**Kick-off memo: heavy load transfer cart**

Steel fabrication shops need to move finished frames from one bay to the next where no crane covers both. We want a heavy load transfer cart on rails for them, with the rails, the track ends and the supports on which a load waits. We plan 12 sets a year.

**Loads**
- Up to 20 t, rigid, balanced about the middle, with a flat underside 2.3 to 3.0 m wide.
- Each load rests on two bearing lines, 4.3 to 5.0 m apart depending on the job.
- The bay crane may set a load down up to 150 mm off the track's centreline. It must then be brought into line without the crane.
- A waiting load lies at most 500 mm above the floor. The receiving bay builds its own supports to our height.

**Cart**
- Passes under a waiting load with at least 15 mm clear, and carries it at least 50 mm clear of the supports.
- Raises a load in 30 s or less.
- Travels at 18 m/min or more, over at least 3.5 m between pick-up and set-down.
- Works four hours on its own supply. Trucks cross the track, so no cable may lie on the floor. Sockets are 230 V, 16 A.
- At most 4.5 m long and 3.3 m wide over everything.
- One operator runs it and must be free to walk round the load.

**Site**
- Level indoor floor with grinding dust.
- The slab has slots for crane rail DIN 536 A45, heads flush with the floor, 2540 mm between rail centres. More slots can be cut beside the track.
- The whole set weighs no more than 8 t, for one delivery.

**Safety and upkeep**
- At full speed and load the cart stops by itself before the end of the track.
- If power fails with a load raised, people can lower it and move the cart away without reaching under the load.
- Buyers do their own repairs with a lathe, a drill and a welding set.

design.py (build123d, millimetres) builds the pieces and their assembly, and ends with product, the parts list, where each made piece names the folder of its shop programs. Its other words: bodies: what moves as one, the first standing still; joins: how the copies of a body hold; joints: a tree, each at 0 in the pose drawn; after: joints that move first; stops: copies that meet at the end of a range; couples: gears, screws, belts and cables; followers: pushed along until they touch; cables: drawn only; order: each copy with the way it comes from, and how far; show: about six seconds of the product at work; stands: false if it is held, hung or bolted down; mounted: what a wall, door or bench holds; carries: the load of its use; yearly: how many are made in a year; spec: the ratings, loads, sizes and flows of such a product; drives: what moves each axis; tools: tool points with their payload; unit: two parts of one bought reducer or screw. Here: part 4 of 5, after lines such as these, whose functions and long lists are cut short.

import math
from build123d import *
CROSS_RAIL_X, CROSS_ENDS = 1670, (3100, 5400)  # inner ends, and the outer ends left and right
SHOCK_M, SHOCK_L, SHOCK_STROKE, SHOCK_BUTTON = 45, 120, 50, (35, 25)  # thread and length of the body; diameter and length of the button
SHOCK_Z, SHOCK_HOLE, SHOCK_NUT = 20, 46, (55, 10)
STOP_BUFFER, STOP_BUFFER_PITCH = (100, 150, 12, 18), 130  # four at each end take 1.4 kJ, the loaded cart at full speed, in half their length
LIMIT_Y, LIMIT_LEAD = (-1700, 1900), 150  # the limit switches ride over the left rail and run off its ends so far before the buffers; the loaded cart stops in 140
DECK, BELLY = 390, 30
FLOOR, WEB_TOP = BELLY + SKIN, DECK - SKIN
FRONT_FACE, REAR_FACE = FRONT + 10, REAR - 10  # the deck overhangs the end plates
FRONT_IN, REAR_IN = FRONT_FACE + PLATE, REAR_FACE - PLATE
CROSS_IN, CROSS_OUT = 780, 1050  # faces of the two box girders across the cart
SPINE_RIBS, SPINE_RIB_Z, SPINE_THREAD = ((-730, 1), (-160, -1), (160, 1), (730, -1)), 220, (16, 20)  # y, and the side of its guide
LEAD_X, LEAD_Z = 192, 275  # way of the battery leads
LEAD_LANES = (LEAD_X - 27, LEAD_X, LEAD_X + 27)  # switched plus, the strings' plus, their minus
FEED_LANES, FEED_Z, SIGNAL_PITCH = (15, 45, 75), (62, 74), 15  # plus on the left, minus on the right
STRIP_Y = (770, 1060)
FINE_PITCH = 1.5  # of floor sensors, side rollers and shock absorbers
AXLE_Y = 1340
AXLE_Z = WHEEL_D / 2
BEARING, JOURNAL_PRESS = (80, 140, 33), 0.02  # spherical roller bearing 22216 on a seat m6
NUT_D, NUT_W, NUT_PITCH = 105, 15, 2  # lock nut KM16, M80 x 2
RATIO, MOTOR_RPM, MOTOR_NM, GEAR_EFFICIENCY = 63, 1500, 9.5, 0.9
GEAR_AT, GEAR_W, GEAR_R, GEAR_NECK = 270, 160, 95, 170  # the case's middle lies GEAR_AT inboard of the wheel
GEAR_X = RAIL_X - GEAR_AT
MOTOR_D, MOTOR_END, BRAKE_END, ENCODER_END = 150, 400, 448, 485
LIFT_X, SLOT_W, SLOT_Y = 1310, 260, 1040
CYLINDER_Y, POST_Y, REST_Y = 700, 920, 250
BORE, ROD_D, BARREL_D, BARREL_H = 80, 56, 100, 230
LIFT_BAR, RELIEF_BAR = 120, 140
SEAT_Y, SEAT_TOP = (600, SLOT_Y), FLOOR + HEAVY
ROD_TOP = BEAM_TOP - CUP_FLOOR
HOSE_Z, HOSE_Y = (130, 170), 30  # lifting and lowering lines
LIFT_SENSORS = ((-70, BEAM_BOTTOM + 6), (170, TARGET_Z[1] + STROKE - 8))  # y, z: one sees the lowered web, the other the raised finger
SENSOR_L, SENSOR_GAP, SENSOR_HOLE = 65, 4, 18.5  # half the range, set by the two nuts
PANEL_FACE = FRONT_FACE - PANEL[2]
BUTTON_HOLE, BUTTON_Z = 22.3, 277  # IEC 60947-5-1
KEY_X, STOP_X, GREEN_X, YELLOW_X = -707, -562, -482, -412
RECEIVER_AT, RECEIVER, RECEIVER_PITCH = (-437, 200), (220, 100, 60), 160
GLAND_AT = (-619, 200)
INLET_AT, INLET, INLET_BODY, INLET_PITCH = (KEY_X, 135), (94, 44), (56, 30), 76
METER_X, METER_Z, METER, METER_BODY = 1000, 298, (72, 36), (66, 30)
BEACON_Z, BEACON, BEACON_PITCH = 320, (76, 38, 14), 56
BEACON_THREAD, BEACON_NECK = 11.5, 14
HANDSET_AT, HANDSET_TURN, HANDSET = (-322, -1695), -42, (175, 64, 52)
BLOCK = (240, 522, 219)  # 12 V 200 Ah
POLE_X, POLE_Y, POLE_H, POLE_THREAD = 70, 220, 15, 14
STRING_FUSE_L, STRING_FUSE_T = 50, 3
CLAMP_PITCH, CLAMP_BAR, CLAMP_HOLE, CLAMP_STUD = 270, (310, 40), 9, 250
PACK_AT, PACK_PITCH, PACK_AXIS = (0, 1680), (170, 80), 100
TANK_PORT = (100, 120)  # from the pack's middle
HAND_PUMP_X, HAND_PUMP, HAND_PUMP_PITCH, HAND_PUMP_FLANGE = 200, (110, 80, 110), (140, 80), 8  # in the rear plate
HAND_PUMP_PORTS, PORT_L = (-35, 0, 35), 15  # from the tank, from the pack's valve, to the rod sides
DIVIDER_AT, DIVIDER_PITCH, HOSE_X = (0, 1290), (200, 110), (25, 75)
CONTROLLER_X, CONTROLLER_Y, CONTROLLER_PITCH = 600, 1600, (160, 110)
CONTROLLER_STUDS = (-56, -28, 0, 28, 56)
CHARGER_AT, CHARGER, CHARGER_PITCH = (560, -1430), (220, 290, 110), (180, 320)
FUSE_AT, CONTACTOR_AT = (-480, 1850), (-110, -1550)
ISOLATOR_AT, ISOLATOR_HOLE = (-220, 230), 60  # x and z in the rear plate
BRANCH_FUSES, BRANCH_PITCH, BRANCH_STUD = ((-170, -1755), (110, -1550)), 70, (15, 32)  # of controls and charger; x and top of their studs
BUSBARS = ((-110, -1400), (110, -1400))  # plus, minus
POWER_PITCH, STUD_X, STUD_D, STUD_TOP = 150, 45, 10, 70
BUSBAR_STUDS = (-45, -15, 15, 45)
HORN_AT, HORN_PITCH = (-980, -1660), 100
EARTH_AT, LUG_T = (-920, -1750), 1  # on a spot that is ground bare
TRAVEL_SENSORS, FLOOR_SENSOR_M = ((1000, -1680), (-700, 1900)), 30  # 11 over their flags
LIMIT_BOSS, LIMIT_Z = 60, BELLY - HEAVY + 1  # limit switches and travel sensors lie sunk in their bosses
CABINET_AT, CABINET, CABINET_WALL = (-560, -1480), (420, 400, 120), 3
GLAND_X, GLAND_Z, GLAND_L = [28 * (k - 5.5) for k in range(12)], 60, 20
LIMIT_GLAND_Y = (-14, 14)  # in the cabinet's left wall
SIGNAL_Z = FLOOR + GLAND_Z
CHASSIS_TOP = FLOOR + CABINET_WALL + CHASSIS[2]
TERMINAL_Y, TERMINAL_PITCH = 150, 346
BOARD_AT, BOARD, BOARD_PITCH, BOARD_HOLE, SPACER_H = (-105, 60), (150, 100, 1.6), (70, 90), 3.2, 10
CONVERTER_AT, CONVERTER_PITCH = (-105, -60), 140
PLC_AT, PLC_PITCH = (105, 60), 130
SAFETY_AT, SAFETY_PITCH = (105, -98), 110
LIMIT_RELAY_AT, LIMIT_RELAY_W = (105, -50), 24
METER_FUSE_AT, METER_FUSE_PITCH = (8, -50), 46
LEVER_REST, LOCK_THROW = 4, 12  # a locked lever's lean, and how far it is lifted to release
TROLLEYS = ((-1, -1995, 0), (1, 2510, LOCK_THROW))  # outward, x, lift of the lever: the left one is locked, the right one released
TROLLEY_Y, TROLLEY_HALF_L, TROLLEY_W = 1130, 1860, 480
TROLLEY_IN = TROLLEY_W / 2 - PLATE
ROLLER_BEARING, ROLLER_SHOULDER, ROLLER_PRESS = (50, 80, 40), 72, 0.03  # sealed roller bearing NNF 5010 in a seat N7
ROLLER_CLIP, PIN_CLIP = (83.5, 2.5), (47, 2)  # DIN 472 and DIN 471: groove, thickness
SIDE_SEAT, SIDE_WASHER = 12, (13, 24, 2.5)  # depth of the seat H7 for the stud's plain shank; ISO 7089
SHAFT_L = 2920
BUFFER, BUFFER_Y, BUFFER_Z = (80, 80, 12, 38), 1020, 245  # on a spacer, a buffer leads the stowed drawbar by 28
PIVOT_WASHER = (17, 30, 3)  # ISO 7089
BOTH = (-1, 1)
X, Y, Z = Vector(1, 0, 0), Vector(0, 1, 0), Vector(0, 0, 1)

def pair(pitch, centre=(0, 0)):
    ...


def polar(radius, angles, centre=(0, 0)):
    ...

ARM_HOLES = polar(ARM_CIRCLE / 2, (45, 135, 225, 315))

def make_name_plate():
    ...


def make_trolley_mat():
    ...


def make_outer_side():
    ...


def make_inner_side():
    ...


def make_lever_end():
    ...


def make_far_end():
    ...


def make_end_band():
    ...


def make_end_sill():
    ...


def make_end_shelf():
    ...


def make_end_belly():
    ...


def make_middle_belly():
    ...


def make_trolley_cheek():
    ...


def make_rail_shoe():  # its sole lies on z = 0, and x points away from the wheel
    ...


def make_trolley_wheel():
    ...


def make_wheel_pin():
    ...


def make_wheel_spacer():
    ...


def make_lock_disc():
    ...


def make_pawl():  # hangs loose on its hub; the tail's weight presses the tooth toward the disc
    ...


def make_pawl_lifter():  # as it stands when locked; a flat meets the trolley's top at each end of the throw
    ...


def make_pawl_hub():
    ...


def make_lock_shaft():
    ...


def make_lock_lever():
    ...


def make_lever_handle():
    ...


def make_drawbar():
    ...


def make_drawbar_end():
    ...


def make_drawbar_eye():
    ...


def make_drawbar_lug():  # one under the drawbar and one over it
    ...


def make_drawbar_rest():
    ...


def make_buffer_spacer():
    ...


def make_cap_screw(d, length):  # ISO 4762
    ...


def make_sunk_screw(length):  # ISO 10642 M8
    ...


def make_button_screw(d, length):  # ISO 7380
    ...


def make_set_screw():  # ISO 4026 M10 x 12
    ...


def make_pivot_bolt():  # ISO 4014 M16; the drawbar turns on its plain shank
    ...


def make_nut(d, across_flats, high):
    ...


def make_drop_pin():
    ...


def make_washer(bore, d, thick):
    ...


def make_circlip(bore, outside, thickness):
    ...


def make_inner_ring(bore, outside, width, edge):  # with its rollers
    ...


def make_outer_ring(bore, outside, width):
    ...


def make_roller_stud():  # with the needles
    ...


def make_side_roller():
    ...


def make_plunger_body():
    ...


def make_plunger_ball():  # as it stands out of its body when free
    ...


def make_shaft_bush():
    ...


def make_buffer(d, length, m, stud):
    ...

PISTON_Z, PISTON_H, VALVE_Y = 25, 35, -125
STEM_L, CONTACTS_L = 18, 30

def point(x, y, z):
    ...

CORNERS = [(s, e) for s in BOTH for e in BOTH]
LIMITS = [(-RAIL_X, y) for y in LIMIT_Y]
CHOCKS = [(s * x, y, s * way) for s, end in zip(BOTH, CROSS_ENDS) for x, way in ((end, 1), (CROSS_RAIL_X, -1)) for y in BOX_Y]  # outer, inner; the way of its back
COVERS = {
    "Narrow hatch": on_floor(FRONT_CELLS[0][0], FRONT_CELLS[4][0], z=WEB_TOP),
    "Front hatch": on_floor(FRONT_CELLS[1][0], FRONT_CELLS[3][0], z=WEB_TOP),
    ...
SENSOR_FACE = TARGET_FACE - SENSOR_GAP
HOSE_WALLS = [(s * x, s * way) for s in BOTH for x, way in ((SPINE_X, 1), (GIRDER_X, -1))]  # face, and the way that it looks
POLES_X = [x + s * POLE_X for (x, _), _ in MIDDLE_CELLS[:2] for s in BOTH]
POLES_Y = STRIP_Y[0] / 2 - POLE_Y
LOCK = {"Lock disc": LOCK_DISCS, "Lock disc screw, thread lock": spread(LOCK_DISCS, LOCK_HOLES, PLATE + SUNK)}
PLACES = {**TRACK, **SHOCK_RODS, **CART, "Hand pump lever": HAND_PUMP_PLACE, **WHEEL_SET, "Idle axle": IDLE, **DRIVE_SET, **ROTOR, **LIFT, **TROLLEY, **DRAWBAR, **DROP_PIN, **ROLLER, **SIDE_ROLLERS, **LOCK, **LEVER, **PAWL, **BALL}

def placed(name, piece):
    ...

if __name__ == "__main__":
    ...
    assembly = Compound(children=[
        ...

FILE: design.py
        *placed("Inner side", make_inner_side()),  # Inner side
        *placed("Outer side", make_outer_side()),  # Outer side
        *placed("Trolley cheek", make_trolley_cheek()),  # Trolley cheek
        *placed("End shelf", make_end_shelf()),  # End shelf
        *placed("Lever end", make_lever_end()),  # Lever end
        *placed("Far end", make_far_end()),  # Far end
        *placed("End band", make_end_band()),  # End band
        *placed("End sill", make_end_sill()),  # End sill
        *placed("End belly", make_end_belly()),  # End belly
        *placed("Middle belly", make_middle_belly()),  # Middle belly
        *placed("Drawbar lug", make_drawbar_lug()),  # Drawbar lug
        *placed("Drawbar rest", make_drawbar_rest()),  # Drawbar rest
        *placed("Drawbar", make_drawbar()),  # Drawbar
        *placed("Drawbar end", make_drawbar_end()),  # Drawbar end
        *placed("Drawbar eye", make_drawbar_eye()),  # Drawbar eye
        *placed("Trolley mat", make_trolley_mat()),  # Trolley mat
        *placed("Trolley plate", make_name_plate()),  # Trolley plate
        *placed("Trolley plate screw, nylon patch", make_button_screw(4, 8)),  # Trolley plate screw, nylon patch
        *placed("Drop pin", make_drop_pin()),  # Drop pin
        *placed("Pivot bolt", make_pivot_bolt()),  # Pivot bolt
        *placed("Pivot washer", make_washer(*PIVOT_WASHER)),  # Pivot washer
        *placed("Pivot nut", make_nut(16, 24, 19.6)),  # Pivot nut
        *placed("Trolley buffer", make_buffer(*BUFFER)),  # Trolley buffer
        *placed("Buffer spacer", make_buffer_spacer()),  # Buffer spacer
        *placed("Buffer nut", make_nut(12, 18, 6)),  # Buffer nut
        *placed("Shaft bush", make_shaft_bush()),  # Shaft bush
        *placed("Trolley wheel", make_trolley_wheel()),  # Trolley wheel
        *placed("Wheel pin", make_wheel_pin()),  # Wheel pin
        *placed("Wheel spacer", make_wheel_spacer()),  # Wheel spacer
        *placed("Roller inner ring", make_inner_ring(*ROLLER_BEARING, 1)),  # Roller inner ring
        *placed("Roller outer ring", make_outer_ring(*ROLLER_BEARING)),  # Roller outer ring
        *placed("Pin circlip", make_circlip(PIN_CLIP[0], 57, PIN_CLIP[1])),  # Pin circlip
        *placed("Wheel circlip", make_circlip(70, *ROLLER_CLIP)),  # Wheel circlip
        *placed("Rail shoe", make_rail_shoe()),  # Rail shoe
        *placed("Shoe screw, thread lock", make_cap_screw(8, 20)),  # Shoe screw, thread lock
        *placed("Side roller washer", make_washer(*SIDE_WASHER)),  # Side roller washer
        *placed("Side roller stud, thread lock", make_roller_stud()),  # Side roller stud, thread lock
        *placed("Side roller", make_side_roller()),  # Side roller
        *placed("Lock disc", make_lock_disc()),  # Lock disc
        *placed("Lock disc screw, thread lock", make_sunk_screw(20)),  # Lock disc screw, thread lock
        *placed("Lock shaft", make_lock_shaft()),  # Lock shaft
        *placed("Lock lever", make_lock_lever()),  # Lock lever
        *placed("Lever handle", make_lever_handle()),  # Lever handle
        *placed("Pawl hub", make_pawl_hub()),  # Pawl hub
        *placed("Pawl", make_pawl()),  # Pawl
        *placed("Pawl lifter", make_pawl_lifter()),  # Pawl lifter
        *placed("Lifter pin", make_lever_handle()),  # Lifter pin
        *placed("Ball plunger, thread lock", make_plunger_body()),  # Ball plunger, thread lock
        *placed("Plunger ball", make_plunger_ball()),  # Plunger ball
        *placed("Pawl set screw, thread lock", make_set_screw()),  # Pawl set screw, thread lock
    ])


# ================================================================ the product
def every(*names):
    return [f"{name}-{k + 1}" for name in names for k in range(len(PLACES[name]))]


def some(name, *numbers):
    return [f"{name}-{k}" for k in numbers]


def share(k, parts, *names):
    """Of each name's copies, the k-th of so many equal shares, from 0."""
    return [copy for name in names for n in [len(PLACES[name]) // parts] for copy in every(name)[k * n:(k + 1) * n]]


def joined(kind, first, *others):
    """Joins the copies of the first to those of each other, in even shares."""
    lists = [every(x) if isinstance(x, str) else x for x in (first, *others)]
    a = lists[0]
    return [[a[k * len(a) // n], b[k * len(b) // n], kind] for b in lists[1:] for n in [max(len(a), len(b))] for k in range(n)]


def put(copies, way=Z, travel=500):
    return {"put": every(copies) if isinstance(copies, str) else copies, "from": list(way), "travel": travel}


def put_by(copies, *moves):
    return {"put": copies, "path": [list(move) for move in moves]}


def put_sides(name, inward=False, travel=500):
    return [put(share(k, 2, name), X * (-s if inward else s), travel) for k, s in enumerate(BOTH)]


def group(name, *steps):
    return {"group": name, "steps": list(steps)}


def made(folder, material, finish):
    return {"folder": folder, "material": material, "finish": finish}


def bought(name, material, finish, grams=None, *threads):
    return {"bought": name, "material": material, "finish": finish, **({"grams": grams} if grams else {}), **({"threads": list(threads)} if threads else {})}


def clip(name, grams):
    return {**bought(name, "spring steel", "blackened spring steel", grams), "flexible": True}


def buffer(kind, size, material, grams):
    d, length, m, stud = size
    return bought(f"{kind} buffer {d} x {length} with stud M{m}", material, "black rubber", grams, thread(True, m, 1.75, (0, 0, 0), Z * -stud))


def thread(male, d, pitch, start, run):
    return {"male": male, "d": d, "pitch": pitch, "from": list(start), "to": list(Vector(start) + run)}


def hinge(name, on, where, axis, **more):
    return {"name": name, "type": "hinge", "on": on, "moves": name, "at": point(*where), "axis": list(axis), **more}


def slide(name, on, moves, where, axis, limits, **more):
    return {"name": name, "type": "slide", "on": on, "moves": moves, "at": point(*where), "axis": list(axis), "range": list(limits), **more}


def cable(d, finish, *corners, bend=4):
    """A cable or hose on the cart: straight runs between corners that are rounded to so many diameters."""
    spots = [Vector(*point(*corner)) for corner in corners]
    legs = [b - a for a, b in zip(spots, spots[1:])]
    through = [(spots[0], legs[0])]
    for k, (before, after) in enumerate(zip(legs, legs[1:])):
        room = min(before.length / (2 if k else 1), after.length / (2 if k < len(legs) - 2 else 1))
        reach = min(bend * d * math.tan(math.radians(before.get_angle(after) / 2)), room)
        through += [(spots[k + 1] - before.normalized() * reach, before), (spots[k + 1] + after.normalized() * reach, after)]
    through.append((spots[-1], legs[-1]))
    through = [(p, way) for k, (p, way) in enumerate(through) if not k or (p - through[k - 1][0]).length > 0.5]
    return {"d": d, "finish": finish, "through": [["cart", [round(v, 1) for v in p], [round(v, 3) for v in way.normalized()]] for p, way in through]}


S355, S235, C45, CRMO = "structural steel S355", "mild steel S235", "steel C45", "alloy steel 42CrMo4"
YELLOW, GREY, BLUE, DARK, WORN, YELLOW_ZINC = "#d99c12 paint", "#5a5e62 paint", "#2f5f96 paint", "#3d3a33 paint", "#5c534d paint", "#b08418 paint"
GEARMOTOR = "brake gearmotor: helical-bevel gearbox 63:1, hollow shaft 50, brushless motor 48 V 1.5 kW 1500 rpm, spring brake 16 N m 24 V with release screws, encoder"
CYLINDER = "hydraulic cylinder 80/56 x 100, double acting, 180 bar, foot flange, holding valve, tilt saddle"
LOWERING_PUMP = "hydraulic hand pump 25 cm3, double acting, for a panel, with lever, change-over valve and relief 140 bar"
SHOCK_ABSORBER = "hydraulic shock absorber M45 x 1.5, stroke 50, 780 J, adjustable for 70 to 14500 kg, with return spring"
WHEEL_BEARING, TROLLEY_BEARING = "spherical roller bearing 22216 E, 80 x 140 x 33", "sealed cylindrical roller bearing NNF 5010, 50 x 80 x 40"
KEY_SWITCH, STOP_BUTTON = "key-operated selector 22 mm, three positions, the third with spring return, 60 V 2 A, 3 NO", "mushroom emergency stop 22 mm, latching, 24 V 6 A, 2 NC"
RADIO, TRANSMITTER, BATTERY_METER = "radio remote control receiver 24 V, 8 channels and stop", "radio remote control handset, 8 keys and stop, with its cells", "battery meter 48 V, 72 x 36"
CAM_FOLLOWER, BALL_PLUNGER = "cam follower KR 30, sealed, stud M12 x 1.5", "ball plunger M16 x 33, socket, steel, 50 to 110 N"
NIPPLE = bought("conical grease nipple DIN 71412, M6", "zinc steel", "zinc steel", 3, thread(True, 6, 1, (0, 0, 0), Z * -5.5))
GLAND = bought("cable gland M16 x 1.5, for 4 to 8", "PA6", "black plastic", 7, thread(True, 16, 1.5, (0, 0, 0), Z * -8))
SENSOR = bought("inductive proximity sensor M18 x 1, 24 V, range 8", "brass C360", "chrome", 60, thread(True, 18, 1, (0, 0, 0), Z * (SENSOR_L - 10)))
SENSOR_NUT = bought("lock nut M18 x 1", "brass C360", "chrome", 7, thread(False, 18, 1, (0, 0, 0), Z * 4))
FLOOR_SENSOR_THREAD = thread(True, FLOOR_SENSOR_M, FINE_PITCH, (0, 0, 0), Z * (SENSOR_L - 10))
FLOOR_SENSOR_NUT = bought("lock nut M30 x 1.5", "brass C360", "chrome", 17, thread(False, FLOOR_SENSOR_M, FINE_PITCH, (0, 0, 0), Z * 5))
STEM = thread(True, 22, 1.5, (0, 0, 0), Z * -12)

HANDS = ("left", "right")
WHEEL_NAMES = [f"{end} {hand} wheel" for hand in HANDS for end in ("front", "rear")]
ROLLER_NAMES = [f"{hand} trolley wheel {k}" for hand in HANDS for k in (1, 2, 3, 4)]
CROSS_RAILS = every("Left cross rail", "Right cross rail")
SIDE_NAMES = [f"{hand} side roller {k}" for hand in HANDS for k in (1, 2, 3, 4)]
PAWL_NAMES = [f"{hand} {rail} pawl" for hand in HANDS for rail in ("near", "far")]
SHOCK_NAMES = [f"{hand} {end} {rail} shock absorber" for hand in HANDS for end in ("outer", "inner") for rail in ("near", "far")]
SHOCK_SHOES = some("Rail shoe", 1, 3, 2, 4, 5, 7, 6, 8)
TROLLEY_RANGES = [(CROSS_RAIL_X + TROLLEY_W / 2 - abs(x), end - TROLLEY_W / 2 - abs(x)) for (_, x, _), end in zip(TROLLEYS, CROSS_ENDS)]
LEVER_RANGES = [(-lift, LOCK_THROW - lift) for _, _, lift in TROLLEYS]  # locked, released
WHEEL_NM = round(MOTOR_NM * RATIO * GEAR_EFFICIENCY, -1)
LIFT_N, RELIEF_N = (round(2 * math.pi / 4 * BORE**2 * bar / 10, -3) for bar in (LIFT_BAR, RELIEF_BAR))
PAYLOAD_KG = 20000

# MAG fillet welds; plates that close a box are stitched through the hand holes of its webs. The beads are not drawn
OUTER_WEBS = ["Front wheel web-1", "Rear wheel web-1", "Front wheel web-2", "Rear wheel web-2"]
CROSS_WEBS, END_PLATES, FLOORS = every("Cross web"), every("Front plate", "Rear plate"), every("Front floor", "Middle floor", "Rear floor")
WELDS = [
    *joined("weld", "Stop post", "Stop base", "Stop gusset"), *joined("weld", "Stop gusset", "Stop base"), *joined("weld", "Rail chock", "Chock base"),
    *joined("weld", "Middle floor", "Front floor", "Rear floor", "Spine web", CROSS_WEBS[1:3]),
    *[join for plate in FLOORS for join in joined("weld", [plate], "Bottom strip")],
    *joined("weld", FLOORS[::2], CROSS_WEBS[::3], END_PLATES, "Towing eye"), *joined("weld", END_PLATES, "Towing eye"),
    *joined("weld", "Bottom strip", "Long web", "Skirt", "Trough end", "Trough rib", "Cylinder seat", OUTER_WEBS),
    *[join for plate in CROSS_WEBS + END_PLATES for join in joined("weld", [plate], "Long web")],
    *[join for plate in CROSS_WEBS[1:3] for join in joined("weld", [plate], "Spine web", "Middle rib")],
    *[join for plate in END_PLATES for join in joined("weld", [plate], "Skirt")],
    *joined("weld", "Long web", "Trough end", "Trough rib", "Cylinder seat", "Lifting socket", share(0, 2, "Seat plate"), "Middle grid", "Deck strip", some("Short rib", 2, 4)),
    *joined("weld", "Skirt", "Trough end", "Trough rib", "Cylinder seat", "Corner ledge", "Deck strip"),
    *joined("weld", OUTER_WEBS, "Trough end", share(1, 2, "Seat plate"), "Lifting socket", "Corner ledge"),
    *joined("weld", "Front plate", "Front wheel web", "Front rib", "Front grid"), *joined("weld", "Rear plate", "Rear wheel web", "Rear rib", "Rear grid"),
    *joined("weld", CROSS_WEBS[:1], "Front rib", "Front grid"), *joined("weld", CROSS_WEBS[3:], "Rear rib", "Rear grid", "Torque lug"),
    *joined("weld", "Front grid", "Front rib", "Long web"), *joined("weld", "Rear grid", "Rear rib", "Long web"),
    *joined("weld", "Middle rib", "Short rib", "Middle grid"), *joined("weld", "Spine web", some("Short rib", 1, 3), "Middle grid"),
    *[join for web in every("Spine web") for join in joined("weld", [web], "Spine rib")], *joined("weld", ["Bottom strip-1"], some("Switch boss", 1, 2)), *joined("weld", FLOORS[::2], some("Switch boss", 3, 4)),
    *joined("weld", "Cross strip", CROSS_WEBS), *joined("weld", "Deck border", END_PLATES),
    *[join for strip in every("Deck strip") for join in joined("weld", [strip], "Cross strip", "Deck border")],
    *joined("weld", "Beam top", "Beam web", "Beam rib", "Beam cup", "Post cup"), *joined("weld", some("Beam web", 2, 3), "Lift target"),
    *[join for k in range(4) for join in joined("weld", share(k, 4, "Beam web"), share(k // 2, 2, "Beam rib"))],
    *joined("weld", "Guide foot", "Guide sleeve"),
    *joined("weld", "Trolley top", "Inner side", "Outer side", "Trolley cheek", "Lever end", "Far end"),
    *[join for side in ("Inner side", "Outer side") for join in joined("weld", side, "Trolley cheek", "End shelf", "Lever end", "Far end", "End belly", "Middle belly")],
    *joined("weld", ["Lever end-1", "Far end-1", "Lever end-2", "Far end-2"], "End shelf", "End band", "End sill", "End belly"),
    *joined("weld", "Inner side", "Drawbar lug", "Drawbar rest"), *joined("weld", "Drawbar", "Drawbar end"), *joined("weld", some("Drawbar end", 1, 3), "Drawbar eye"),
    *joined("weld", "Lock lever", "Lock shaft", "Lever handle"), *joined("weld", "Pawl lifter", "Pawl hub", "Lifter pin"),
]
AXLES = ["Idle axle-1", "Drive axle-1", "Idle axle-2", "Drive axle-2"]
GUIDE_BUSHES = ["Guide bush-1", "Floating bush-1", "Guide bush-2", "Floating bush-2"]
# Seals and bought bushes are sold a little oversize, but drawn at the size of their seats
FITS = [
    *joined("press", AXLES, "Wheel", "Bearing inner ring"), *joined("press", "Bearing housing", "Axle seal"), *joined("press", "Seal cover", "Drive seal"),
    *joined("press", "Torque arm", "Arm bush"), *joined("press", "Guide sleeve", GUIDE_BUSHES), *joined("press", "Post cup", "Guide post"), *joined("press", "Trolley wheel", "Roller outer ring"),
    *joined("press", "Shaft bush", [c for k in (0, 1) for c in (f"Lever end-{k + 1}", *share(k, 2, "Trolley cheek")[::2])]),
    *joined("clamp", "Battery meter", "Meter clamp"), *joined("clamp", "Battery block", "Pole cap"), *joined("glue", "Trolley top", "Trolley mat"),
    *joined("rests", "Handset", ["Front hatch-1", "Power hatch-1"]),
]


def frame_steps():
    return [
        put("Middle floor"), put(every("Front floor", "Rear floor")), put("Bottom strip"), put("Long web"), put("Cross web"), put("Spine web"), put("Spine rib"),
        put("Trough end"), put("Trough rib"), put("Cylinder seat"), put(OUTER_WEBS), put("Seat plate"), put("Lifting socket"), put("Torque lug"),
        put("Front plate", -Y), put("Rear plate", Y), put("Towing eye"), *put_sides("Skirt"), put("Corner ledge"),
        put(every("Front rib", "Middle rib", "Rear rib")), put("Short rib"), put(every("Front grid", "Middle grid", "Rear grid")),
        put("Deck strip"), put(every("Cross strip", "Deck border")), put("Switch boss", -Z, 100),
    ]


def wheel_steps(k):
    s, e = CORNERS[k]
    steps = [put([AXLES[k]]), put(some("Wheel", k + 1), s * X, 300)]
    for n, way in ((2 * k + 1, -s * X), (2 * k + 2, s * X)):
        inboard = n % 2
        steps += [group(f"housing {n}", put(some("Bearing housing", n)), put(some("Axle seal", n), -way, 60)), put([f"@housing {n}"], way, 400),
                  put([f"Bearing inner ring-{n}", f"Bearing outer ring-{n}"], way, 400), put(some("Lock nut", n), way, 400)]
        if not inboard:
            steps += [put(some("Locating ring", k + 1), way, 100), put(some("Blind cover", k + 1), way, 100), put(some("Grease nipple", k + 1), way, 300)]
        elif e < 0:
            steps += [put(some("Blind cover", 5 + k // 2), way, 100), put(some("Grease nipple", 5 + k // 2), way, 300)]
        else:
            steps += [put(some("Seal cover", k // 2 + 1), way, 400), put(some("Drive seal", k // 2 + 1), way, 400), put(some("Angled nipple", k // 2 + 1), way, 300)]
        steps += [put(share(n - 1, 8, "Cover screw"), way, 300)]
    return [group(WHEEL_NAMES[k], *steps, *([put(some("Axle key", k // 2 + 1))] if e > 0 else [])), put([f"@{WHEEL_NAMES[k]}"], -Z),
            put_by(share(2 * k, 8, "Housing screw"), -s * X * 70, Z * 500), put(share(2 * k + 1, 8, "Housing screw"), s * X, 150)]


def drive_steps(k):
    inward = -BOTH[k] * X
    of = lambda *names: share(k, 2, *names)
    return [
        put_by(of("Gearbox case", "Gearbox output", "Motor stator", "Motor rotor", "Motor brake", "Brake disc", "Motor encoder"), inward * 200, Z * 500),
        put_by(of("End washer"), inward * 20, Z * 500), put_by(of("Axle screw, thread lock"), inward * 60, Z * 500),
        group(f"torque arm {k + 1}", put(of("Torque arm")), put(of("Arm bush"), inward, 60)), put_by([f"@torque arm {k + 1}"], inward * 60, Y * 40, Z * 500),
        put_by(of("Arm screw, thread lock", "Arm bolt, thread lock"), inward * 70, Z * 500),
    ]


def lift_steps(k):
    of = lambda *names: share(k, 2, *names)
    guides = [step for n in (2 * k + 1, 2 * k + 2) for step in (
        group(f"guide {n}", put(some("Guide foot", n)), put(some("Guide sleeve", n)), put([GUIDE_BUSHES[n - 1]]), put(some("Guide nipple", n), BOTH[k] * X, 100)), put([f"@guide {n}"]))]
    return [
        put_by(of("Lift sensor"), -BOTH[k] * X * 110, Z * 500), put_by(share(2 * k, 4, "Lift sensor nut"), -BOTH[k] * X * 110, Z * 500), put_by(share(2 * k + 1, 4, "Lift sensor nut"), BOTH[k] * X * 40, Z * 500),
        *[put([f"Cylinder barrel-{n}", f"Cylinder rod-{n}"]) for n in (2 * k + 1, 2 * k + 2)], put(of("Guide shim")), *guides, put(share(k, 4, "Foot screw") + share(k + 2, 4, "Foot screw")),
        group(f"beam {k + 1}", put(of("Beam top")), put(of("Beam cup", "Post cup"), -Z), put(of("Beam web"), -Z), put(of("Beam rib", "Lift target"), -Z), put(of("Guide post"), -Z), put(of("Post screw, thread lock"))),
        put([f"@beam {k + 1}"]), put(of("Rod screw, thread lock")), put(of("Long lift plate", "Short lift plate")), put(of("Long plate screw", "Short plate screw")),
    ]


def electric_steps():
    fixings, glands = ("Guide washer", "Guide screw, nylon patch"), every("Cabinet gland")
    return [
        *[put_by(copies, Y * 100 * e, Z * 500) for k, e in enumerate(BOTH) for copies in (share(k, 2, "Cable guide"), *[share(k, 8, name) for name in fixings])],
        *[put_by(copies, X * 150 * way, Y * STRIP_Y[0] / 2, Z * 500) for k, (_, way) in enumerate(HOSE_WALLS) for copies in (share(k, 4, "Hose guide"), *[share(4 + k, 16, name) for name in fixings])],
        *[put_by(copies, Y * -100 * e, X * 150 * s, Z * 500) for k, (s, e) in enumerate(CORNERS) for copies in (share(k, 4, "Lead guide"), *[share(8 + k, 16, name) for name in fixings])],
        *[put_by(copies, Y * 100 * way, Z * 500) for k, (_, way) in enumerate(SPINE_RIBS) for copies in (share(k, 4, "Spine guide"), *[share(12 + k, 16, name) for name in fixings])],
        *[put_by(every(name), Y * -120, Z * 500) for name in ("Isolator", "Isolator screw, nylon patch")],
        put("Drip tray"), put("Power pack"), put("Pack screw, thread lock"), put(every("Hand pump", "Hand pump lever"), Y, 200), put("Hand pump screw, thread lock", Y, 100),
        put(every("Flow divider", "Motor controller", "Main fuse", "Control fuse", "Charger fuse", "Main contactor", "Busbar", "Charger", "Horn")), put("Unit screw, nylon patch"),
        put(every("Travel sensor", "Limit switch"), -Z, 100), put("Travel sensor nut"), put_by(every("Limit switch nut"), Z * 60, X * 220, Z * 500), put("Earth lug"), put("Earth screw"),
        put(every("Battery meter", "Name plate") + ["Warning lamp-1"], -Y, 100), put(["Warning lamp-2"], Y, 100), put("Name plate screw, nylon patch", -Y, 100),
        put_by(every("Meter clamp") + share(0, 2, "Lamp screw"), Y * 100, Z * 500), put_by(share(1, 2, "Lamp screw"), Y * -100, Z * 500),
        group("cabinet", put("Control cabinet"), *[put(glands[k * len(GLAND_X):][:len(GLAND_X)], way, 50) for k, way in enumerate((-Y, Y, -X))], put("Mounting plate"),
              put(every("Terminal rail", "Converter", "PLC", "Safety relay", "Limit relay", "Meter fuse", "Board spacer")), put("Device screw"), put("Relay board"), put("Board screw")),
        put(["@cabinet"]), put("Cabinet screw"), put("Cabinet lid"), put("Lid screw"),
        group("panel", put("Control panel"), put(every("Key switch", "Switch key"), -Y, 100), put(every("Receiver base", "Receiver cover"), -Y, 100),
              put(every("Emergency stop button", "Green lamp", "Yellow lamp", "Panel gland", "Charging inlet"), -Y, 100), put("Inlet screw", -Y, 100),
              put(every("Panel nut", "Gland nut", "Receiver screw"), Y, 100), put(every("Key contacts", "Stop contacts"), Y, 100)),
        put(["@panel"], -Y, 150), put("Blank panel", -Y, 100), put("Panel screw", -Y, 100),
        put("Battery tray"), put("Clamp stud, thread lock"), put("Battery block"), put("Battery clamp"), put("Clamp nut"), put("String fuse"), put("Pole screw"), put("Pole cap"),
        put(every(*list(COVERS)[:-1])), put("Hatch screw"),
    ]


def roller_steps(n):
    own = lambda *names: share(n, 8, *names)
    lock = [put(share(n // 2, 4, name), -Y, 100) for name in LOCK] if n % 2 else []
    return [group(ROLLER_NAMES[n], put(own("Trolley wheel")), put(own("Roller inner ring", "Roller outer ring"), Y, 100), put(own("Wheel circlip"), Y, 100), *lock,
                  put(own("Wheel spacer")[:1], -Y, 100), put(own("Wheel spacer")[1:], Y, 100)),
            put([f"@{ROLLER_NAMES[n]}"], -Z), put_by(own("Wheel pin"), Y * -180, Z * -200), put_by(own("Pin circlip"), Y * 30, Z * -200)]


def trolley_steps(k):
    inward = -TROLLEYS[k][0] * X
    of = lambda *names: share(k, 2, *names)
    ends = lambda n, *names: share(2 * k + n, 4, *names)
    bushes = of("Shaft bush")
    down = -Z.rotate(Axis.Y, -TROLLEYS[k][0] * TROLLEYS[k][2])
    steps = [
        put(of("Trolley top")), put(of("Inner side", "Outer side"), -Z), put(of("Trolley cheek", "End shelf"), -Z), put(of("Lever end"), -Y), put(of("Far end"), Y),
        put(ends(0, "End band", "End sill"), -Y), put(ends(1, "End band", "End sill"), Y), put(of("End belly", "Middle belly"), -Z), put(of("Drawbar lug", "Drawbar rest"), inward),
        put(bushes[:1], -Y, 100), put_by(bushes[1:], Y * 40, Z * -500), *roller_steps(4 * k + 1), *roller_steps(4 * k + 3),
        *[step for n in (0, 1) for step in (group(PAWL_NAMES[2 * k + n], put(ends(n, "Pawl hub")), put(ends(n, "Pawl lifter"), Y, 100), put(ends(n, "Lifter pin"), -Y, 200), put(ends(n, "Pawl"), -Y, 100)),
                                            put_by([f"@{PAWL_NAMES[2 * k + n]}"], inward * -70, Z * -500))],
        group(f"lever {k + 1}", put(of("Lock lever")), put(of("Lock shaft"), Y, 100), put(of("Lever handle"), -Y, 100)), put([f"@lever {k + 1}"], -Y, SHAFT_L + 100),
        put_by(of("Ball plunger, thread lock", "Plunger ball"), Y * 300, Z * -500), put(of("Pawl set screw, thread lock"), down), *roller_steps(4 * k), *roller_steps(4 * k + 2),
    ]
    return [*steps, put(of("Rail shoe"), -Z, 100), put(of("Shoe screw, thread lock", "Side roller washer"), -Z, 100), put(of("Side roller stud, thread lock", "Side roller"), -Z, 100),
            put(of("Trolley mat")), put(of("Buffer spacer", "Trolley plate"), inward, 100), put(of("Trolley buffer", "Trolley plate screw, nylon patch"), inward, 100),
            *[put_by(ends(n, "Buffer nut"), inward * -TROLLEY_IN, Y * -400 * e * TROLLEYS[k][0], Z * -500) for n, e in enumerate(BOTH)],
            group(f"drawbar {k + 1}", put(of("Drawbar")), put(ends(0, "Drawbar end"), -Y, 100), put(ends(1, "Drawbar end"), Y, 100), put(of("Drawbar eye"), -Y, 100)), put([f"@drawbar {k + 1}"], inward),
            put(of("Pivot bolt", "Drop pin")), put(of("Pivot washer"), -Z, 100), put(of("Pivot nut"), -Z, 100)]


def chock_steps(k):
    of, back = lambda *names: share(k, 8, *names), CHOCKS[k][2] * X
    front_nut, back_nut = of("Shock absorber nut")
    return [group(f"chock {k + 1}", put(of("Chock base")), put(of("Rail chock")), put(of("Shock absorber", "Shock absorber rod"), -back, 200), put([front_nut], -back, 100), put([back_nut], back, 150)), put([f"@chock {k + 1}"])]


def stop_steps(k):
    of = lambda name: share(k, 4, name)
    return [group(f"stop {k + 1}", put(of("Stop base")), put(of("Stop post")), put(of("Stop gusset")), put(of("Stop buffer"), -CORNERS[k][1] * Y, 100)), put([f"@stop {k + 1}"])]


# Ways of cables and hoses
RED, BLACK, SIGNAL, ORANGE, HOSE = "red rubber", "black rubber", "grey plastic", "orange rubber", "black rubber"
MAIN_D, FEED_D, PHASE_D, CONTROL_D, SENSOR_D, HOSE_D = 14, 12, 9, 7, 5, 16
STUD_Z, LOOP_Z = FLOOR + STUD_TOP, 140
POLE_Z = dict(zip((RED, BLACK), FEED_Z))
PLUS, MINUS = ([bar[0] + x for x in BUSBAR_STUDS] for bar in BUSBARS)
BUSBAR_Y, FUSE_Y, CONTACTOR_Y = BUSBARS[0][1], FUSE_AT[1], CONTACTOR_AT[1]
FUSE_IN, FUSE_OUT, SWITCH_IN, SWITCH_OUT, CONTACTOR_IN, CONTACTOR_OUT = (x + s * STUD_X for x, _ in (FUSE_AT, ISOLATOR_AT, CONTACTOR_AT) for s in BOTH)
CONTROL_STUDS, CHARGER_STUDS = (pair(2 * BRANCH_STUD[0], fuse) for fuse in BRANCH_FUSES)
BRANCH_Z = FLOOR + BRANCH_STUD[1]
PUMP_Y, PUMP_Z, COIL_Z = PACK_AT[1] - 160, 220, 245


def level(z, *corners):
    return [(x, y, z) for x, y in corners]


def battery_cables():
    def lead(s, e, lane, y):
        return level(LEAD_Z, (s * (POLES_X[0] - STRING_FUSE_L * (s == e)), e * POLES_Y), (s * lane, e * POLES_Y), (s * lane, y))

    def to_isolator(x):
        return level(ISOLATOR_AT[1], (x, REAR_IN - 150), (x, REAR_IN - STUD_TOP))

    main, plus, minus = LEAD_LANES
    charger, under = CHARGER_AT[0] - CHARGER[0] / 2, LEAD_Z - 30
    return [
        *[cable(MAIN_D, BLACK, *level(LEAD_Z, (s * POLES_X[1], e * POLES_Y), (s * POLES_X[2], e * POLES_Y))) for s, e in CORNERS],
        *[cable(MAIN_D, BLACK, *level(LEAD_Z, (s * POLES_X[3], -POLES_Y), (s * POLES_X[3], POLES_Y))) for s in BOTH],
        cable(MAIN_D, RED, *lead(-1, -1, plus, FUSE_Y - 110), (FUSE_IN - 100, FUSE_Y - 110, LEAD_Z), *level(STUD_Z, (FUSE_IN - 100, FUSE_Y), (FUSE_IN, FUSE_Y))),
        cable(MAIN_D, RED, *lead(1, 1, plus, CROSS_OUT + 60), *level(under, (plus, CROSS_OUT + 150), (FUSE_OUT, CROSS_OUT + 150), (FUSE_OUT, FUSE_Y - 220)), *level(STUD_Z, (FUSE_IN, FUSE_Y - 110), (FUSE_IN, FUSE_Y))),
        cable(MAIN_D, BLACK, *lead(-1, 1, minus, -50), (-minus, -POLES_Y, under), *level(LEAD_Z, (-minus, 50 - 2 * POLES_Y), (-minus, -CROSS_OUT - 60)),
              *level(under, (-minus, BUSBAR_Y + 120), (MINUS[2], BUSBAR_Y + 120), (MINUS[2], BUSBAR_Y)), (MINUS[2], BUSBAR_Y, STUD_Z)),
        cable(MAIN_D, BLACK, *lead(1, -1, minus, BUSBAR_Y), *level(STUD_Z, (minus, BUSBAR_Y), (MINUS[3], BUSBAR_Y))),
        cable(MAIN_D, RED, *level(STUD_Z, (FUSE_OUT, FUSE_Y), (SWITCH_IN, FUSE_Y - 40)), *to_isolator(SWITCH_IN)),
        cable(MAIN_D, RED, *to_isolator(SWITCH_OUT)[::-1], *level(LEAD_Z, (-main, REAR_IN - 260), (-main, CONTACTOR_Y + 130), (CONTACTOR_IN, CONTACTOR_Y)), (CONTACTOR_IN, CONTACTOR_Y, STUD_Z)),
        cable(MAIN_D, RED, *level(STUD_Z, (CONTACTOR_OUT, CONTACTOR_Y), (PLUS[3], BUSBAR_Y))),
        cable(PHASE_D, RED, *level(STUD_Z, (charger, CONTACTOR_Y), (260, CONTACTOR_Y)), *level(BRANCH_Z, (190, CONTACTOR_Y), CHARGER_STUDS[1])),
        cable(PHASE_D, RED, *level(BRANCH_Z, CHARGER_STUDS[0], (CHARGER_STUDS[0][0], CONTACTOR_Y - 80)), *level(STUD_Z, (CONTACTOR_IN + 25, CONTACTOR_Y - 80), (CONTACTOR_IN, CONTACTOR_Y))),
        cable(SENSOR_D, RED, (*CONTROL_STUDS[1], BRANCH_Z), *level(STUD_Z, CONTROL_STUDS[1], (CONTACTOR_IN, CONTACTOR_Y))),
        cable(PHASE_D, BLACK, *level(STUD_Z, (charger, BUSBAR_Y - 80), (MINUS[1], BUSBAR_Y - 80), (MINUS[1], BUSBAR_Y))),
        cable(PHASE_D, ORANGE, *level(INLET_AT[1], (INLET_AT[0], PANEL_FACE + 40), (INLET_AT[0], PANEL_FACE + 76), (CHARGER_AT[0], PANEL_FACE + 76)), (CHARGER_AT[0], CHARGER_AT[1] - CHARGER[1] / 2, 115)),
        cable(4, "#8fb83a plastic", *level(INLET_AT[1], (INLET_AT[0] - INLET_BODY[0] / 2, PANEL_FACE + 34), (EARTH_AT[0] + 45, PANEL_FACE + 34)), *level(FLOOR + 3, (EARTH_AT[0] + 45, EARTH_AT[1]), (EARTH_AT[0] + 18, EARTH_AT[1]))),
    ]


def feed(finish, stud, lane, turn, x, *end):
    """From a busbar's stud along the middle girder to the rear bay."""
    z = POLE_Z[finish]
    return cable(FEED_D, finish, *level(STUD_Z, (stud, BUSBAR_Y), (stud, BUSBAR_Y + 50)), *level(z, (stud, BUSBAR_Y + 130), (lane, -CROSS_OUT - 70), (lane, CROSS_OUT + turn), (x, CROSS_OUT + turn)), *end)

def drive_cables():
    def to_controller(finish, stud, lane, x):
        return feed(finish, stud, lane, 60, x, (x, CONTROLLER_Y - 150, POLE_Z[finish]), *level(170, (x, CONTROLLER_Y - 150), (x, CONTROLLER_Y)), (x, CONTROLLER_Y, STUD_Z))

    def to_pump(finish, stud, lane, s):
        return feed(finish, stud, lane, 90, s * 260, (s * 260, PUMP_Y, POLE_Z[finish]), *level(PUMP_Z, (s * 260, PUMP_Y), (s * 25, PUMP_Y)))

    inner, middle, outer = FEED_LANES
    studs_x = [CONTROLLER_X + x for x in CONTROLLER_STUDS]
    encoder_y = AXLE_Y + (BRAKE_END + ENCODER_END) / 2
    return [
        to_controller(RED, PLUS[0], -outer, -studs_x[0]), to_pump(RED, PLUS[1], -middle, -1), to_controller(RED, PLUS[2], -inner, studs_x[0]),
        to_controller(BLACK, MINUS[0], inner, -studs_x[1]), to_pump(BLACK, MINUS[1], middle, 1), to_controller(BLACK, MINUS[2], outer, studs_x[1]),
        *[cable(PHASE_D, ORANGE, (s * x, CONTROLLER_Y, STUD_Z), *level(z, (s * x, CONTROLLER_Y), (s * (GEAR_X - 45), CONTROLLER_Y))) for s in BOTH for x, z in zip(studs_x[2:], (240, 225, 210))],
        *[cable(CONTROL_D, SIGNAL, (s * CONTROLLER_X, CONTROLLER_Y + 48, FLOOR + 68), *level(200, (s * CONTROLLER_X, CONTROLLER_Y + 48), (s * CONTROLLER_X, encoder_y), (s * GEAR_X, encoder_y)), (s * GEAR_X, encoder_y, AXLE_Z + 29)) for s in BOTH],
    ]


def hoses():
    (suction, valve, rods), ports_y, tank_y = (HAND_PUMP_X + x for x in HAND_PUMP_PORTS), REAR_FACE - HAND_PUMP[2] - PORT_L, PACK_AT[1] + TANK_PORT[1]
    return [
        *[cable(HOSE_D, HOSE, *level(z, (s * x, DIVIDER_AT[1] - 57), (s * x, e * HOSE_Y), (s * LIFT_X, e * HOSE_Y), (s * LIFT_X, e * (CYLINDER_Y + VALVE_Y)))) for s in BOTH for x, e in zip(HOSE_X, BOTH) for z in HOSE_Z],
        cable(HOSE_D, HOSE, *level(HOSE_Z[0], (-80, PACK_AT[1]), (-180, PACK_AT[1]), (-180, DIVIDER_AT[1]), (-115, DIVIDER_AT[1]))),
        cable(HOSE_D, HOSE, *level(HOSE_Z[0], (80, PACK_AT[1]), (valve, PACK_AT[1]), (valve, ports_y))),
        cable(HOSE_D, HOSE, *level(HOSE_Z[0], (rods, ports_y), (rods, DIVIDER_AT[1]), (115, DIVIDER_AT[1]))),
        cable(HOSE_D, HOSE, *level(HOSE_Z[0], (TANK_PORT[0], tank_y), (suction, tank_y), (suction, ports_y))),
    ]


def gland(k, e, run):
    """From a terminal out through the k-th gland in the cabinet's front or rear wall, and so far beyond it."""
    x, y = CABINET_AT[0] + GLAND_X[k], CABINET_AT[1] + e * (CABINET[1] / 2 + GLAND_L + run)
    return [(x, CABINET_AT[1] + e * (TERMINAL_Y + 18), SIGNAL_Z), (x, y, SIGNAL_Z)]


def front_cables():
    def sideways(k, run, x):
        start = gland(k, -1, run)
        return [*start, (x, start[-1][1], SIGNAL_Z)]

    def riser(k, x, z, *end, run=45):
        start = gland(k, -1, run)
        return [*start, (x, start[-1][1], z), *end]

    sensor, top = TRAVEL_SENSORS[0], LIMIT_Z + SENSOR_L
    meter, lamp, receiver_y = sideways(1, 45, -METER_X), sideways(7, 105, 0), PANEL_FACE - RECEIVER[2] + 20
    return [
        cable(SENSOR_D, SIGNAL, *sideways(0, 30, HORN_AT[0]), (HORN_AT[0], HORN_AT[1] - 38, SIGNAL_Z)),
        cable(SENSOR_D, SIGNAL, *meter, *level(METER_Z, meter[-1][:2], (-METER_X, FRONT_FACE + 50))),
        *[cable(d, SIGNAL, *riser(k, x, BUTTON_Z, (x, PANEL_FACE + deep, BUTTON_Z))) for k, d, x, deep in (
            (2, CONTROL_D, KEY_X, STEM_L + CONTACTS_L), (4, CONTROL_D, STOP_X, STEM_L + CONTACTS_L), (5, SENSOR_D, GREEN_X, 42), (6, SENSOR_D, YELLOW_X, 42))],
        cable(6, BLACK, *riser(3, *GLAND_AT, *level(GLAND_AT[1], (GLAND_AT[0], receiver_y), (RECEIVER_AT[0] - RECEIVER[0] / 2 - 28, receiver_y)), run=95)),
        cable(SENSOR_D, SIGNAL, *lamp, *level(BEACON_Z, lamp[-1][:2], (0, FRONT_FACE + BEACON_NECK))),
        cable(SENSOR_D, SIGNAL, *sideways(8, 90, sensor[0]), (*sensor, LOOP_Z), (*sensor, top)),
        cable(SENSOR_D, SIGNAL, *sideways(9, 75, CHARGER_AT[0] - 60), (CHARGER_AT[0] - 60, CHARGER_AT[1] - CHARGER[1] / 2, SIGNAL_Z)),
        cable(SENSOR_D, RED, *sideways(10, 55, -300), *level(BRANCH_Z, (-240, CONTROL_STUDS[0][1]), CONTROL_STUDS[0])),
        cable(SENSOR_D, SIGNAL, *sideways(11, 30, -300), *level(125, (-300, CONTACTOR_Y), (CONTACTOR_AT[0] - 28, CONTACTOR_Y))),
    ]


def rear_cables():
    def duct(k, y, x):
        """Along the k-th lane of the middle girder as far as y, then across to x."""
        start, lane = gland(k, 1, 32 + 12 * (11 - k)), SIGNAL_PITCH * (k - 4.5)
        return [*start, *level(SIGNAL_Z, (lane, start[-1][1]), (lane, y), (x, y))]

    def lift(k, s, y, z):
        x = SENSOR_FACE - SENSOR_L
        return cable(SENSOR_D, SIGNAL, *duct(k, math.copysign(LIFT_SENSORS[0][0], y), s * (x - 60)), *level(z, (s * (x - 60), y), (s * x, y)))

    def brake(k, s):
        x, y = s * (GEAR_X - 180), AXLE_Y + (MOTOR_END + BRAKE_END) / 2
        return cable(CONTROL_D, SIGNAL, *duct(k, CROSS_OUT + 40, x), (x, y - 120, SIGNAL_Z), *level(AXLE_Z, (x, y), (s * (GEAR_X - 64), y)))

    def controller(k, s):
        x, y = s * (CONTROLLER_X + 10), CONTROLLER_Y - 48
        return cable(CONTROL_D, SIGNAL, *duct(k, CROSS_OUT + 70, x), (x, y - 150, SIGNAL_Z), *level(LOOP_Z, (x, y - 80), (x, y)), (x, y, FLOOR + 68))

    sensor, minus = TRAVEL_SENSORS[1], gland(11, 1, 32)
    return [
        lift(0, -1, *LIFT_SENSORS[0]), lift(1, -1, *LIFT_SENSORS[1]), lift(9, 1, *LIFT_SENSORS[1]), lift(10, 1, *LIFT_SENSORS[0]),
        brake(2, -1), brake(8, 1), controller(4, -1), controller(7, 1),
        cable(SENSOR_D, SIGNAL, *duct(3, CROSS_OUT + 55, sensor[0] - 60), (sensor[0] - 60, sensor[1] - 150, SIGNAL_Z), *level(LOOP_Z, (sensor[0] - 60, sensor[1]), sensor), (*sensor, LIMIT_Z + SENSOR_L)),
        cable(CONTROL_D, SIGNAL, *duct(5, CROSS_OUT + 85, -320), (-320, PACK_AT[1], SIGNAL_Z), *level(COIL_Z, (-320, PACK_AT[1]), (-48, PACK_AT[1]))),
        cable(SENSOR_D, SIGNAL, *level(COIL_Z, (-12, PACK_AT[1]), (12, PACK_AT[1]))),
        cable(SENSOR_D, SIGNAL, *level(PUMP_Z + 10, (-30, PACK_AT[1] - 18), (-30, PACK_AT[1] - 50), (0, PUMP_Y + 60), (0, PUMP_Y + 30))),
        cable(SENSOR_D, SIGNAL, *duct(6, CROSS_OUT + 85, 320), (320, REAR_IN - 30, SIGNAL_Z), *level(BEACON_Z, (320, REAR_IN - 30), (0, REAR_IN - 30), (0, REAR_FACE - BEACON_NECK))),
        cable(SENSOR_D, BLACK, *minus, (-300, minus[-1][1], SIGNAL_Z), *level(LOOP_Z, (-240, minus[-1][1]), (MINUS[0], minus[-1][1]), (MINUS[0], BUSBAR_Y)), (MINUS[0], BUSBAR_Y, STUD_Z)),
    ]


def limit_cables():
    def run(k, *way):
        """From the limit relay through the k-th gland in the cabinet's left wall, and by a hand hole down to the switch."""
        x, y, (end_x, end_y) = CABINET_AT[0] + LIMIT_RELAY_AT[0] + LIMIT_GLAND_Y[k], CABINET_AT[1] + LIMIT_GLAND_Y[k], LIMITS[k]
        return cable(SENSOR_D, SIGNAL, *level(SIGNAL_Z, (x, CABINET_AT[1] + LIMIT_RELAY_AT[1] + LIMIT_RELAY_W / 2), (x, y), (way[0][0], y), *way, (end_x, end_y)), (end_x, end_y, LIMIT_Z + SENSOR_L))

    lane, girder = -5.5 * SIGNAL_PITCH, CROSS_OUT + 30
    return [run(0, (-1080, LIMIT_Y[0])), run(1, (-830, -girder), (lane, -girder), (lane, girder - 5), (-850, girder - 5), (-850, LIMIT_Y[1]))]


def cabinet_wires():
    def loom(a, b):
        """An arch under the lid between two terminals, each as x and y on the mounting plate and height above it."""
        ends = [(CABINET_AT[0] + x, CABINET_AT[1] + y, CHASSIS_TOP + z) for x, y, z in (a, b)]
        return cable(SENSOR_D, "blue plastic", ends[0], *level(FLOOR + CABINET[2] - 8, ends[0][:2], ends[1][:2]), ends[1])

    def on(device, x, y, z):
        return device[0] + x, device[1] + y, z

    rail = lambda k, e: (GLAND_X[k], e * TERMINAL_Y, 62)
    board_z = SPACER_H + BOARD[2] + 12
    return [
        loom(rail(10, -1), on(CONVERTER_AT, 55, -36, 38)), loom(on(CONVERTER_AT, 35, -36, 38), rail(4, -1)),
        loom(on(CONVERTER_AT, -49, 36, 38), on(BOARD_AT, -59, -35, board_z)), loom(on(CONVERTER_AT, 50, 36, 38), on(SAFETY_AT, -40, 17, 72)),
        loom(on(SAFETY_AT, 0, -17, 72), rail(9, -1)), loom(on(SAFETY_AT, 40, 17, 72), on(PLC_AT, 40, -34, 44)),
        loom(on(PLC_AT, -50, -34, 44), on(BOARD_AT, 22, -35, board_z)), loom(on(PLC_AT, 21, 34, 44), rail(10, 1)), loom(on(BOARD_AT, 4, 35, board_z), rail(2, 1)),
        loom(on(BOARD_AT, -52, 35, board_z), rail(0, 1)), loom(rail(2, -1), on(CONVERTER_AT, 0, -36, 38)),
        loom(on(LIMIT_RELAY_AT, 0, 9, 72), on(SAFETY_AT, 0, 17, 72)), loom(on(LIMIT_RELAY_AT, 25, 9, 72), on(PLC_AT, 25, -34, 44)), loom(rail(2, -1), on(LIMIT_RELAY_AT, -40, -9, 72)),
        loom(on(CONVERTER_AT, 35, 42, 38), on(LIMIT_RELAY_AT, -40, 9, 72)), loom(rail(10, -1), on(METER_FUSE_AT, 10, -9, 32)), loom(on(METER_FUSE_AT, -10, -9, 32), rail(1, -1)),
    ]


STRAP_EYE = (*polar(HANDSET[0] / 2 + 10, [HANDSET_TURN], HANDSET_AT)[0], DECK + HANDSET[2] / 2)
STRAP = [STRAP_EYE, *level(DECK + 2.5, (-200, -1820), (-95, -1800), (-60, -1715), (-150, -1640), (-215, -1715)), STRAP_EYE]
STRAP_LOOP = [STRAP_EYE, *level(DECK + 6.5, (-195, -1690), (-120, -1680), (-105, -1740), (-150, -1800), (-205, -1800)), STRAP_EYE]
CABLES = [*battery_cables(), *drive_cables(), *front_cables(), *rear_cables(), *limit_cables(), *cabinet_wires(), *hoses(), *[cable(4, BLACK, *loop, bend=15) for loop in (STRAP, STRAP_LOOP)]]

product = {
    "name": "Battery rail transfer cart with two lifting beams",
    "yearly": 12,
    "pieces": {
        "Main rail": bought("crane rail DIN 536 A45, 7.65 m", "steel C45", "steel"),
        "Left cross rail": bought("crane rail DIN 536 A45, 1.43 m", "steel C45", "steel"),
        "Right cross rail": bought("crane rail DIN 536 A45, 3.73 m", "steel C45", "steel"),
        "Stop base": made("stop_base", S355, YELLOW),
        "Stop post": made("stop_post", S355, YELLOW),
        "Stop gusset": made("stop_gusset", S355, YELLOW),
        "Sensor flag": made("sensor_flag", S235, YELLOW),
        "Chock base": made("stop_base", S355, YELLOW),
        "Rail chock": made("rail_chock", S355, YELLOW),
        "Shock absorber": bought(SHOCK_ABSORBER, C45, "blackened steel", 1050, thread(True, SHOCK_M, FINE_PITCH, (0, 0, 0), Z * -SHOCK_L)),
        "Shock absorber rod": bought(SHOCK_ABSORBER, "hardened steel", "hardened steel", 310),
        "Shock absorber nut": bought("lock nut M45 x 1.5", C45, "zinc steel", 80, thread(False, SHOCK_M, FINE_PITCH, (0, 0, 0), Z * SHOCK_NUT[1])),
        "Stop buffer": buffer("cellular polyurethane", STOP_BUFFER, "foam", 700),
        "Middle floor": made("middle_floor", S355, YELLOW),
        "Front floor": made("front_floor", S355, YELLOW),
        "Rear floor": made("rear_floor", S355, YELLOW),
        "Bottom strip": made("bottom_strip", S355, YELLOW),
        "Switch boss": made("switch_boss", S355, YELLOW),
        "Long web": made("long_web", S355, YELLOW),
        "Cross web": made("cross_web", S355, YELLOW),
        "Spine web": made("spine_web", S355, YELLOW),
        "Spine rib": made("spine_rib", S355, YELLOW),
        "Trough end": made("trough_end", S355, YELLOW),
        "Trough rib": made("trough_rib", S355, YELLOW),
        "Cylinder seat": made("cylinder_seat", S355, YELLOW),
        "Front wheel web": made("front_wheel_web", S355, YELLOW),
        "Rear wheel web": made("rear_wheel_web", S355, YELLOW),
        "Seat plate": made("seat_plate", S355, YELLOW),
        "Lifting socket": made("lifting_socket", S355, YELLOW),
        "Torque lug": made("torque_lug", S355, YELLOW),
        "Front plate": made("front_plate", S355, YELLOW),
        "Rear plate": made("rear_plate", S355, YELLOW),
        "Towing eye": made("towing_eye", S355, YELLOW),
        "Skirt": made("skirt", S355, YELLOW),
        "Corner ledge": made("corner_ledge", S355, YELLOW),
        "Front rib": made("front_rib", S355, YELLOW),
        "Middle rib": made("middle_rib", S355, YELLOW),
        "Short rib": made("short_rib", S355, YELLOW),
        "Rear rib": made("rear_rib", S355, YELLOW),
        "Front grid": made("front_grid", S355, YELLOW),
        "Middle grid": made("middle_grid", S355, YELLOW),
        "Rear grid": made("rear_grid", S355, YELLOW),
        "Deck strip": made("deck_strip", S355, YELLOW),
        "Cross strip": made("cross_strip", S355, YELLOW),
        "Centre strip": made("centre_strip", S235, YELLOW),
        "Deck border": made("deck_border", S355, YELLOW),
        "Narrow hatch": made("narrow_hatch", S235, YELLOW),
        "Front hatch": made("front_hatch", S235, YELLOW),
        "Power hatch": made("power_hatch", S235, YELLOW),
        "Battery hatch": made("battery_hatch", S235, YELLOW),
        "Drive hatch": made("drive_hatch", S235, YELLOW),
        "Pump hatch": made("pump_hatch", S235, YELLOW),
        "Corner cover": made("corner_cover", S235, YELLOW),
        "Hatch screw": {"bought": "ISO10642 M8x20", "finish": YELLOW_ZINC},
        "Wheel": made("wheel", CRMO, "steel"),
        "Idle axle": made("idle_axle", CRMO, "steel"),
        "Drive axle": made("drive_axle", CRMO, "steel"),
        "Bearing inner ring": bought(WHEEL_BEARING, "bearing steel 100Cr6", "steel", 1100),
        "Bearing outer ring": bought(WHEEL_BEARING, "bearing steel 100Cr6", "steel", 1000),
        "Lock nut": bought("bearing lock nut KM16, M80 x 2, self-locking", "steel C45", "blackened steel", 400, thread(False, BEARING[0], NUT_PITCH, (0, 0, 0), Z * NUT_W)),
        "Bearing housing": made("bearing_housing", S355, GREY),
        "Blind cover": made("blind_cover", S355, GREY),
        "Seal cover": made("seal_cover", S355, GREY),
        "Locating ring": made("locating_ring", S355, "steel"),
        "End washer": made("end_washer", C45, "zinc steel"),
        "Torque arm": made("torque_arm", S355, GREY),
        "Axle seal": bought("rotary shaft seal 95 x 120 x 12, type A, nbr", "rubber NBR", "black rubber", 110),
        "Drive seal": bought("rotary shaft seal 60 x 80 x 8, type A, nbr", "rubber NBR", "black rubber", 38),
        "Cover screw": {"bought": "ISO4762 M12x35"},
        "Housing screw": {"bought": "ISO4762 M12x55"},
        "Grease nipple": NIPPLE,
        "Angled nipple": bought("grease nipple M6, DIN 71412 C, 90 degrees", "zinc steel", "zinc steel", 8, thread(True, 6, 1, (0, 0, 0), Z * -5.5)),
        "Axle key": bought("parallel key DIN 6885 A 14 x 9 x 100", "steel C45", "steel", 95),
        "Gearbox case": bought(GEARMOTOR, "cast iron", BLUE, 26000, *[thread(False, 10, 1.5, (s * GEAR_W / 2, y, z), X * -20 * s) for s in BOTH for y, z in ARM_HOLES]),
        "Gearbox output": bought(GEARMOTOR, "case-hardening steel 16MnCr5", "steel", 8000),
        "Motor stator": bought(GEARMOTOR, "aluminium A380", BLUE, 12000),
        "Motor rotor": bought(GEARMOTOR, "steel C45", "steel", 7000),
        "Motor brake": bought(GEARMOTOR, "mild steel S235", "zinc steel", 2350),
        "Brake disc": bought(GEARMOTOR, "mild steel S235", "blackened steel", 255),
        "Motor encoder": bought(GEARMOTOR, "aluminium A380", "black plastic", 200),
        "Axle screw, thread lock": {"bought": "ISO4762 M16x40"},
        "Arm screw, thread lock": {"bought": "ISO4762 M10x35"},
        "Arm bolt, thread lock": {"bought": "ISO4762 M16x50"},
        "Arm bush": bought("rubber-metal torque arm bush 16 x 40 x 30", "mild steel S235", "black rubber", 120),
        "Beam top": made("beam_top", S355, YELLOW),
        "Beam web": made("beam_web", S355, YELLOW),
        "Beam rib": made("beam_rib", S355, YELLOW),
        "Beam cup": made("beam_cup", S355, YELLOW),
        "Post cup": made("post_cup", S355, YELLOW),
        "Lift target": made("lift_target", S355, YELLOW),
        "Guide foot": made("guide_foot", S355, YELLOW),
        "Guide sleeve": made("guide_sleeve", S355, YELLOW),
        "Guide post": made("guide_post", C45, "chrome"),
        "Guide bush": made("guide_bush", "phosphor bronze", "bronze"),
        "Floating bush": made("floating_bush", "phosphor bronze", "bronze"),
        "Guide nipple": NIPPLE,
        "Guide shim": bought("slotted alignment shim 50 x 50, slot 13, from a set of 0.05 to 2", "stainless steel 304", "steel", 16),
        "Long lift plate": made("long_lift_plate", S355, DARK),
        "Short lift plate": made("short_lift_plate", S355, WORN),
        "Post screw, thread lock": {"bought": "ISO4762 M20x40"},
        "Rod screw, thread lock": {"bought": "ISO4762 M16x35"},
        "Long plate screw": {"bought": "ISO10642 M8x20", "finish": "blackened steel"},
        "Short plate screw": {"bought": "ISO10642 M8x30", "finish": "blackened steel"},
        "Foot screw": {"bought": "ISO4762 M12x30"},
        "Cylinder barrel": bought(CYLINDER, S355, "black paint", 14000),
        "Cylinder rod": bought(CYLINDER, C45, "chrome", 6000, thread(False, 16, 2, (0, 0, ROD_TOP - SEAT_TOP), Z * -30)),
        "Drip tray": made("drip_tray", S235, "black paint"),
        "Battery tray": made("battery_tray", S235, "black paint"),
        "Battery clamp": made("battery_clamp", S235, "black paint"),
        "Cable guide": made("cable_guide", "acetal (POM)", "black plastic"),
        "Hose guide": made("hose_guide", "acetal (POM)", "black plastic"),
        "Lead guide": made("lead_guide", "acetal (POM)", "black plastic"),
        "Spine guide": made("spine_guide", "acetal (POM)", "black plastic"),
        "Guide washer": bought("large washer 6.4 x 18 x 1.6, DIN 9021", "mild steel S235", "zinc steel", 3),
        "Guide screw, nylon patch": {"bought": "ISO4762 M6x20"},
        "Mounting plate": made("mounting_plate", "aluminium 5052-H32", "aluminium"),
        "Power pack": bought("hydraulic power pack 48 V 2 kW, 6 l/min, 5 l tank, relief 140 bar, 4/3 valve 24 V with float centre, start contactor, suction port for a hand pump", "aluminium 6061-T6", GREY, 21000),
        "Pack screw, thread lock": {"bought": "ISO4762 M8x16"},
        "Flow divider": bought("gear flow divider, four sections, with relief valves and return manifold, G3/8", "aluminium 6061-T6", "aluminium", 7500),
        "Hand pump": bought(LOWERING_PUMP, "aluminium 6061-T6", GREY, 3200),
        "Hand pump lever": bought(LOWERING_PUMP, S235, "black paint", 1800),
        "Hand pump screw, thread lock": {"bought": "ISO4762 M8x20"},
        "Lift sensor": SENSOR,
        "Lift sensor nut": SENSOR_NUT,
        "Travel sensor": bought("inductive proximity sensor M30 x 1.5, flush, 24 V, range 15", "brass C360", "chrome", 140, FLOOR_SENSOR_THREAD),
        "Travel sensor nut": FLOOR_SENSOR_NUT,
        "Limit switch": bought("fail-safe inductive limit switch M30 x 1.5, flush, 24 V, range 15, two safety outputs", "brass C360", "chrome", 160, FLOOR_SENSOR_THREAD),
        "Limit switch nut": FLOOR_SENSOR_NUT,
        "Battery block": bought("sealed lead-acid battery 12 V 200 Ah", "ABS", "dark grey plastic", 60000, *[thread(False, 8, 1.25, (x, y, BLOCK[2] + POLE_H), Z * -POLE_THREAD) for x, y in pair(2 * POLE_X, (0, POLE_Y))]),
        "Pole screw": {"bought": "ISO4762 M8x12"},
        "Pole cap": bought("insulating cap for battery posts M8, leads to 50 mm2", "rubber EPDM", "black rubber", 18),
        "String fuse": bought("battery terminal fuse 150 A, 58 V, in its holder", "PA6-GF30 V0", "red plastic", 60),
        "Control fuse": bought("fuse holder with cartridge fuse 10 x 38, 10 A, 250 V DC", "PA6-GF30 V0", "black plastic", 45),
        "Charger fuse": bought("fuse holder with MIDI fuse 70 A, 58 V", "PA6-GF30 V0", "black plastic", 45),
        "Clamp stud, thread lock": bought("threaded stud M8 x 250, 8.8", "steel C45", "zinc steel", 80, thread(True, 8, 1.25, (0, 0, 0), Z * CLAMP_STUD)),
        "Clamp nut": {"bought": "ISO7040 M8"},
        "Main fuse": bought("fuse holder with ANL fuse 200 A, 80 V, and cover", "PA6-GF30 V0", "black plastic", 250),
        "Isolator": bought("battery isolator switch 48 V 250 A, for a panel, lockable, with shrouded studs", "PA6-GF30 V0", "red plastic", 450),
        "Isolator screw, nylon patch": {"bought": "ISO4762 M6x12"},
        "Main contactor": bought("DC contactor 80 V 200 A, coil 24 V, with mirror contact", "PA6-GF30 V0", "black plastic", 650),
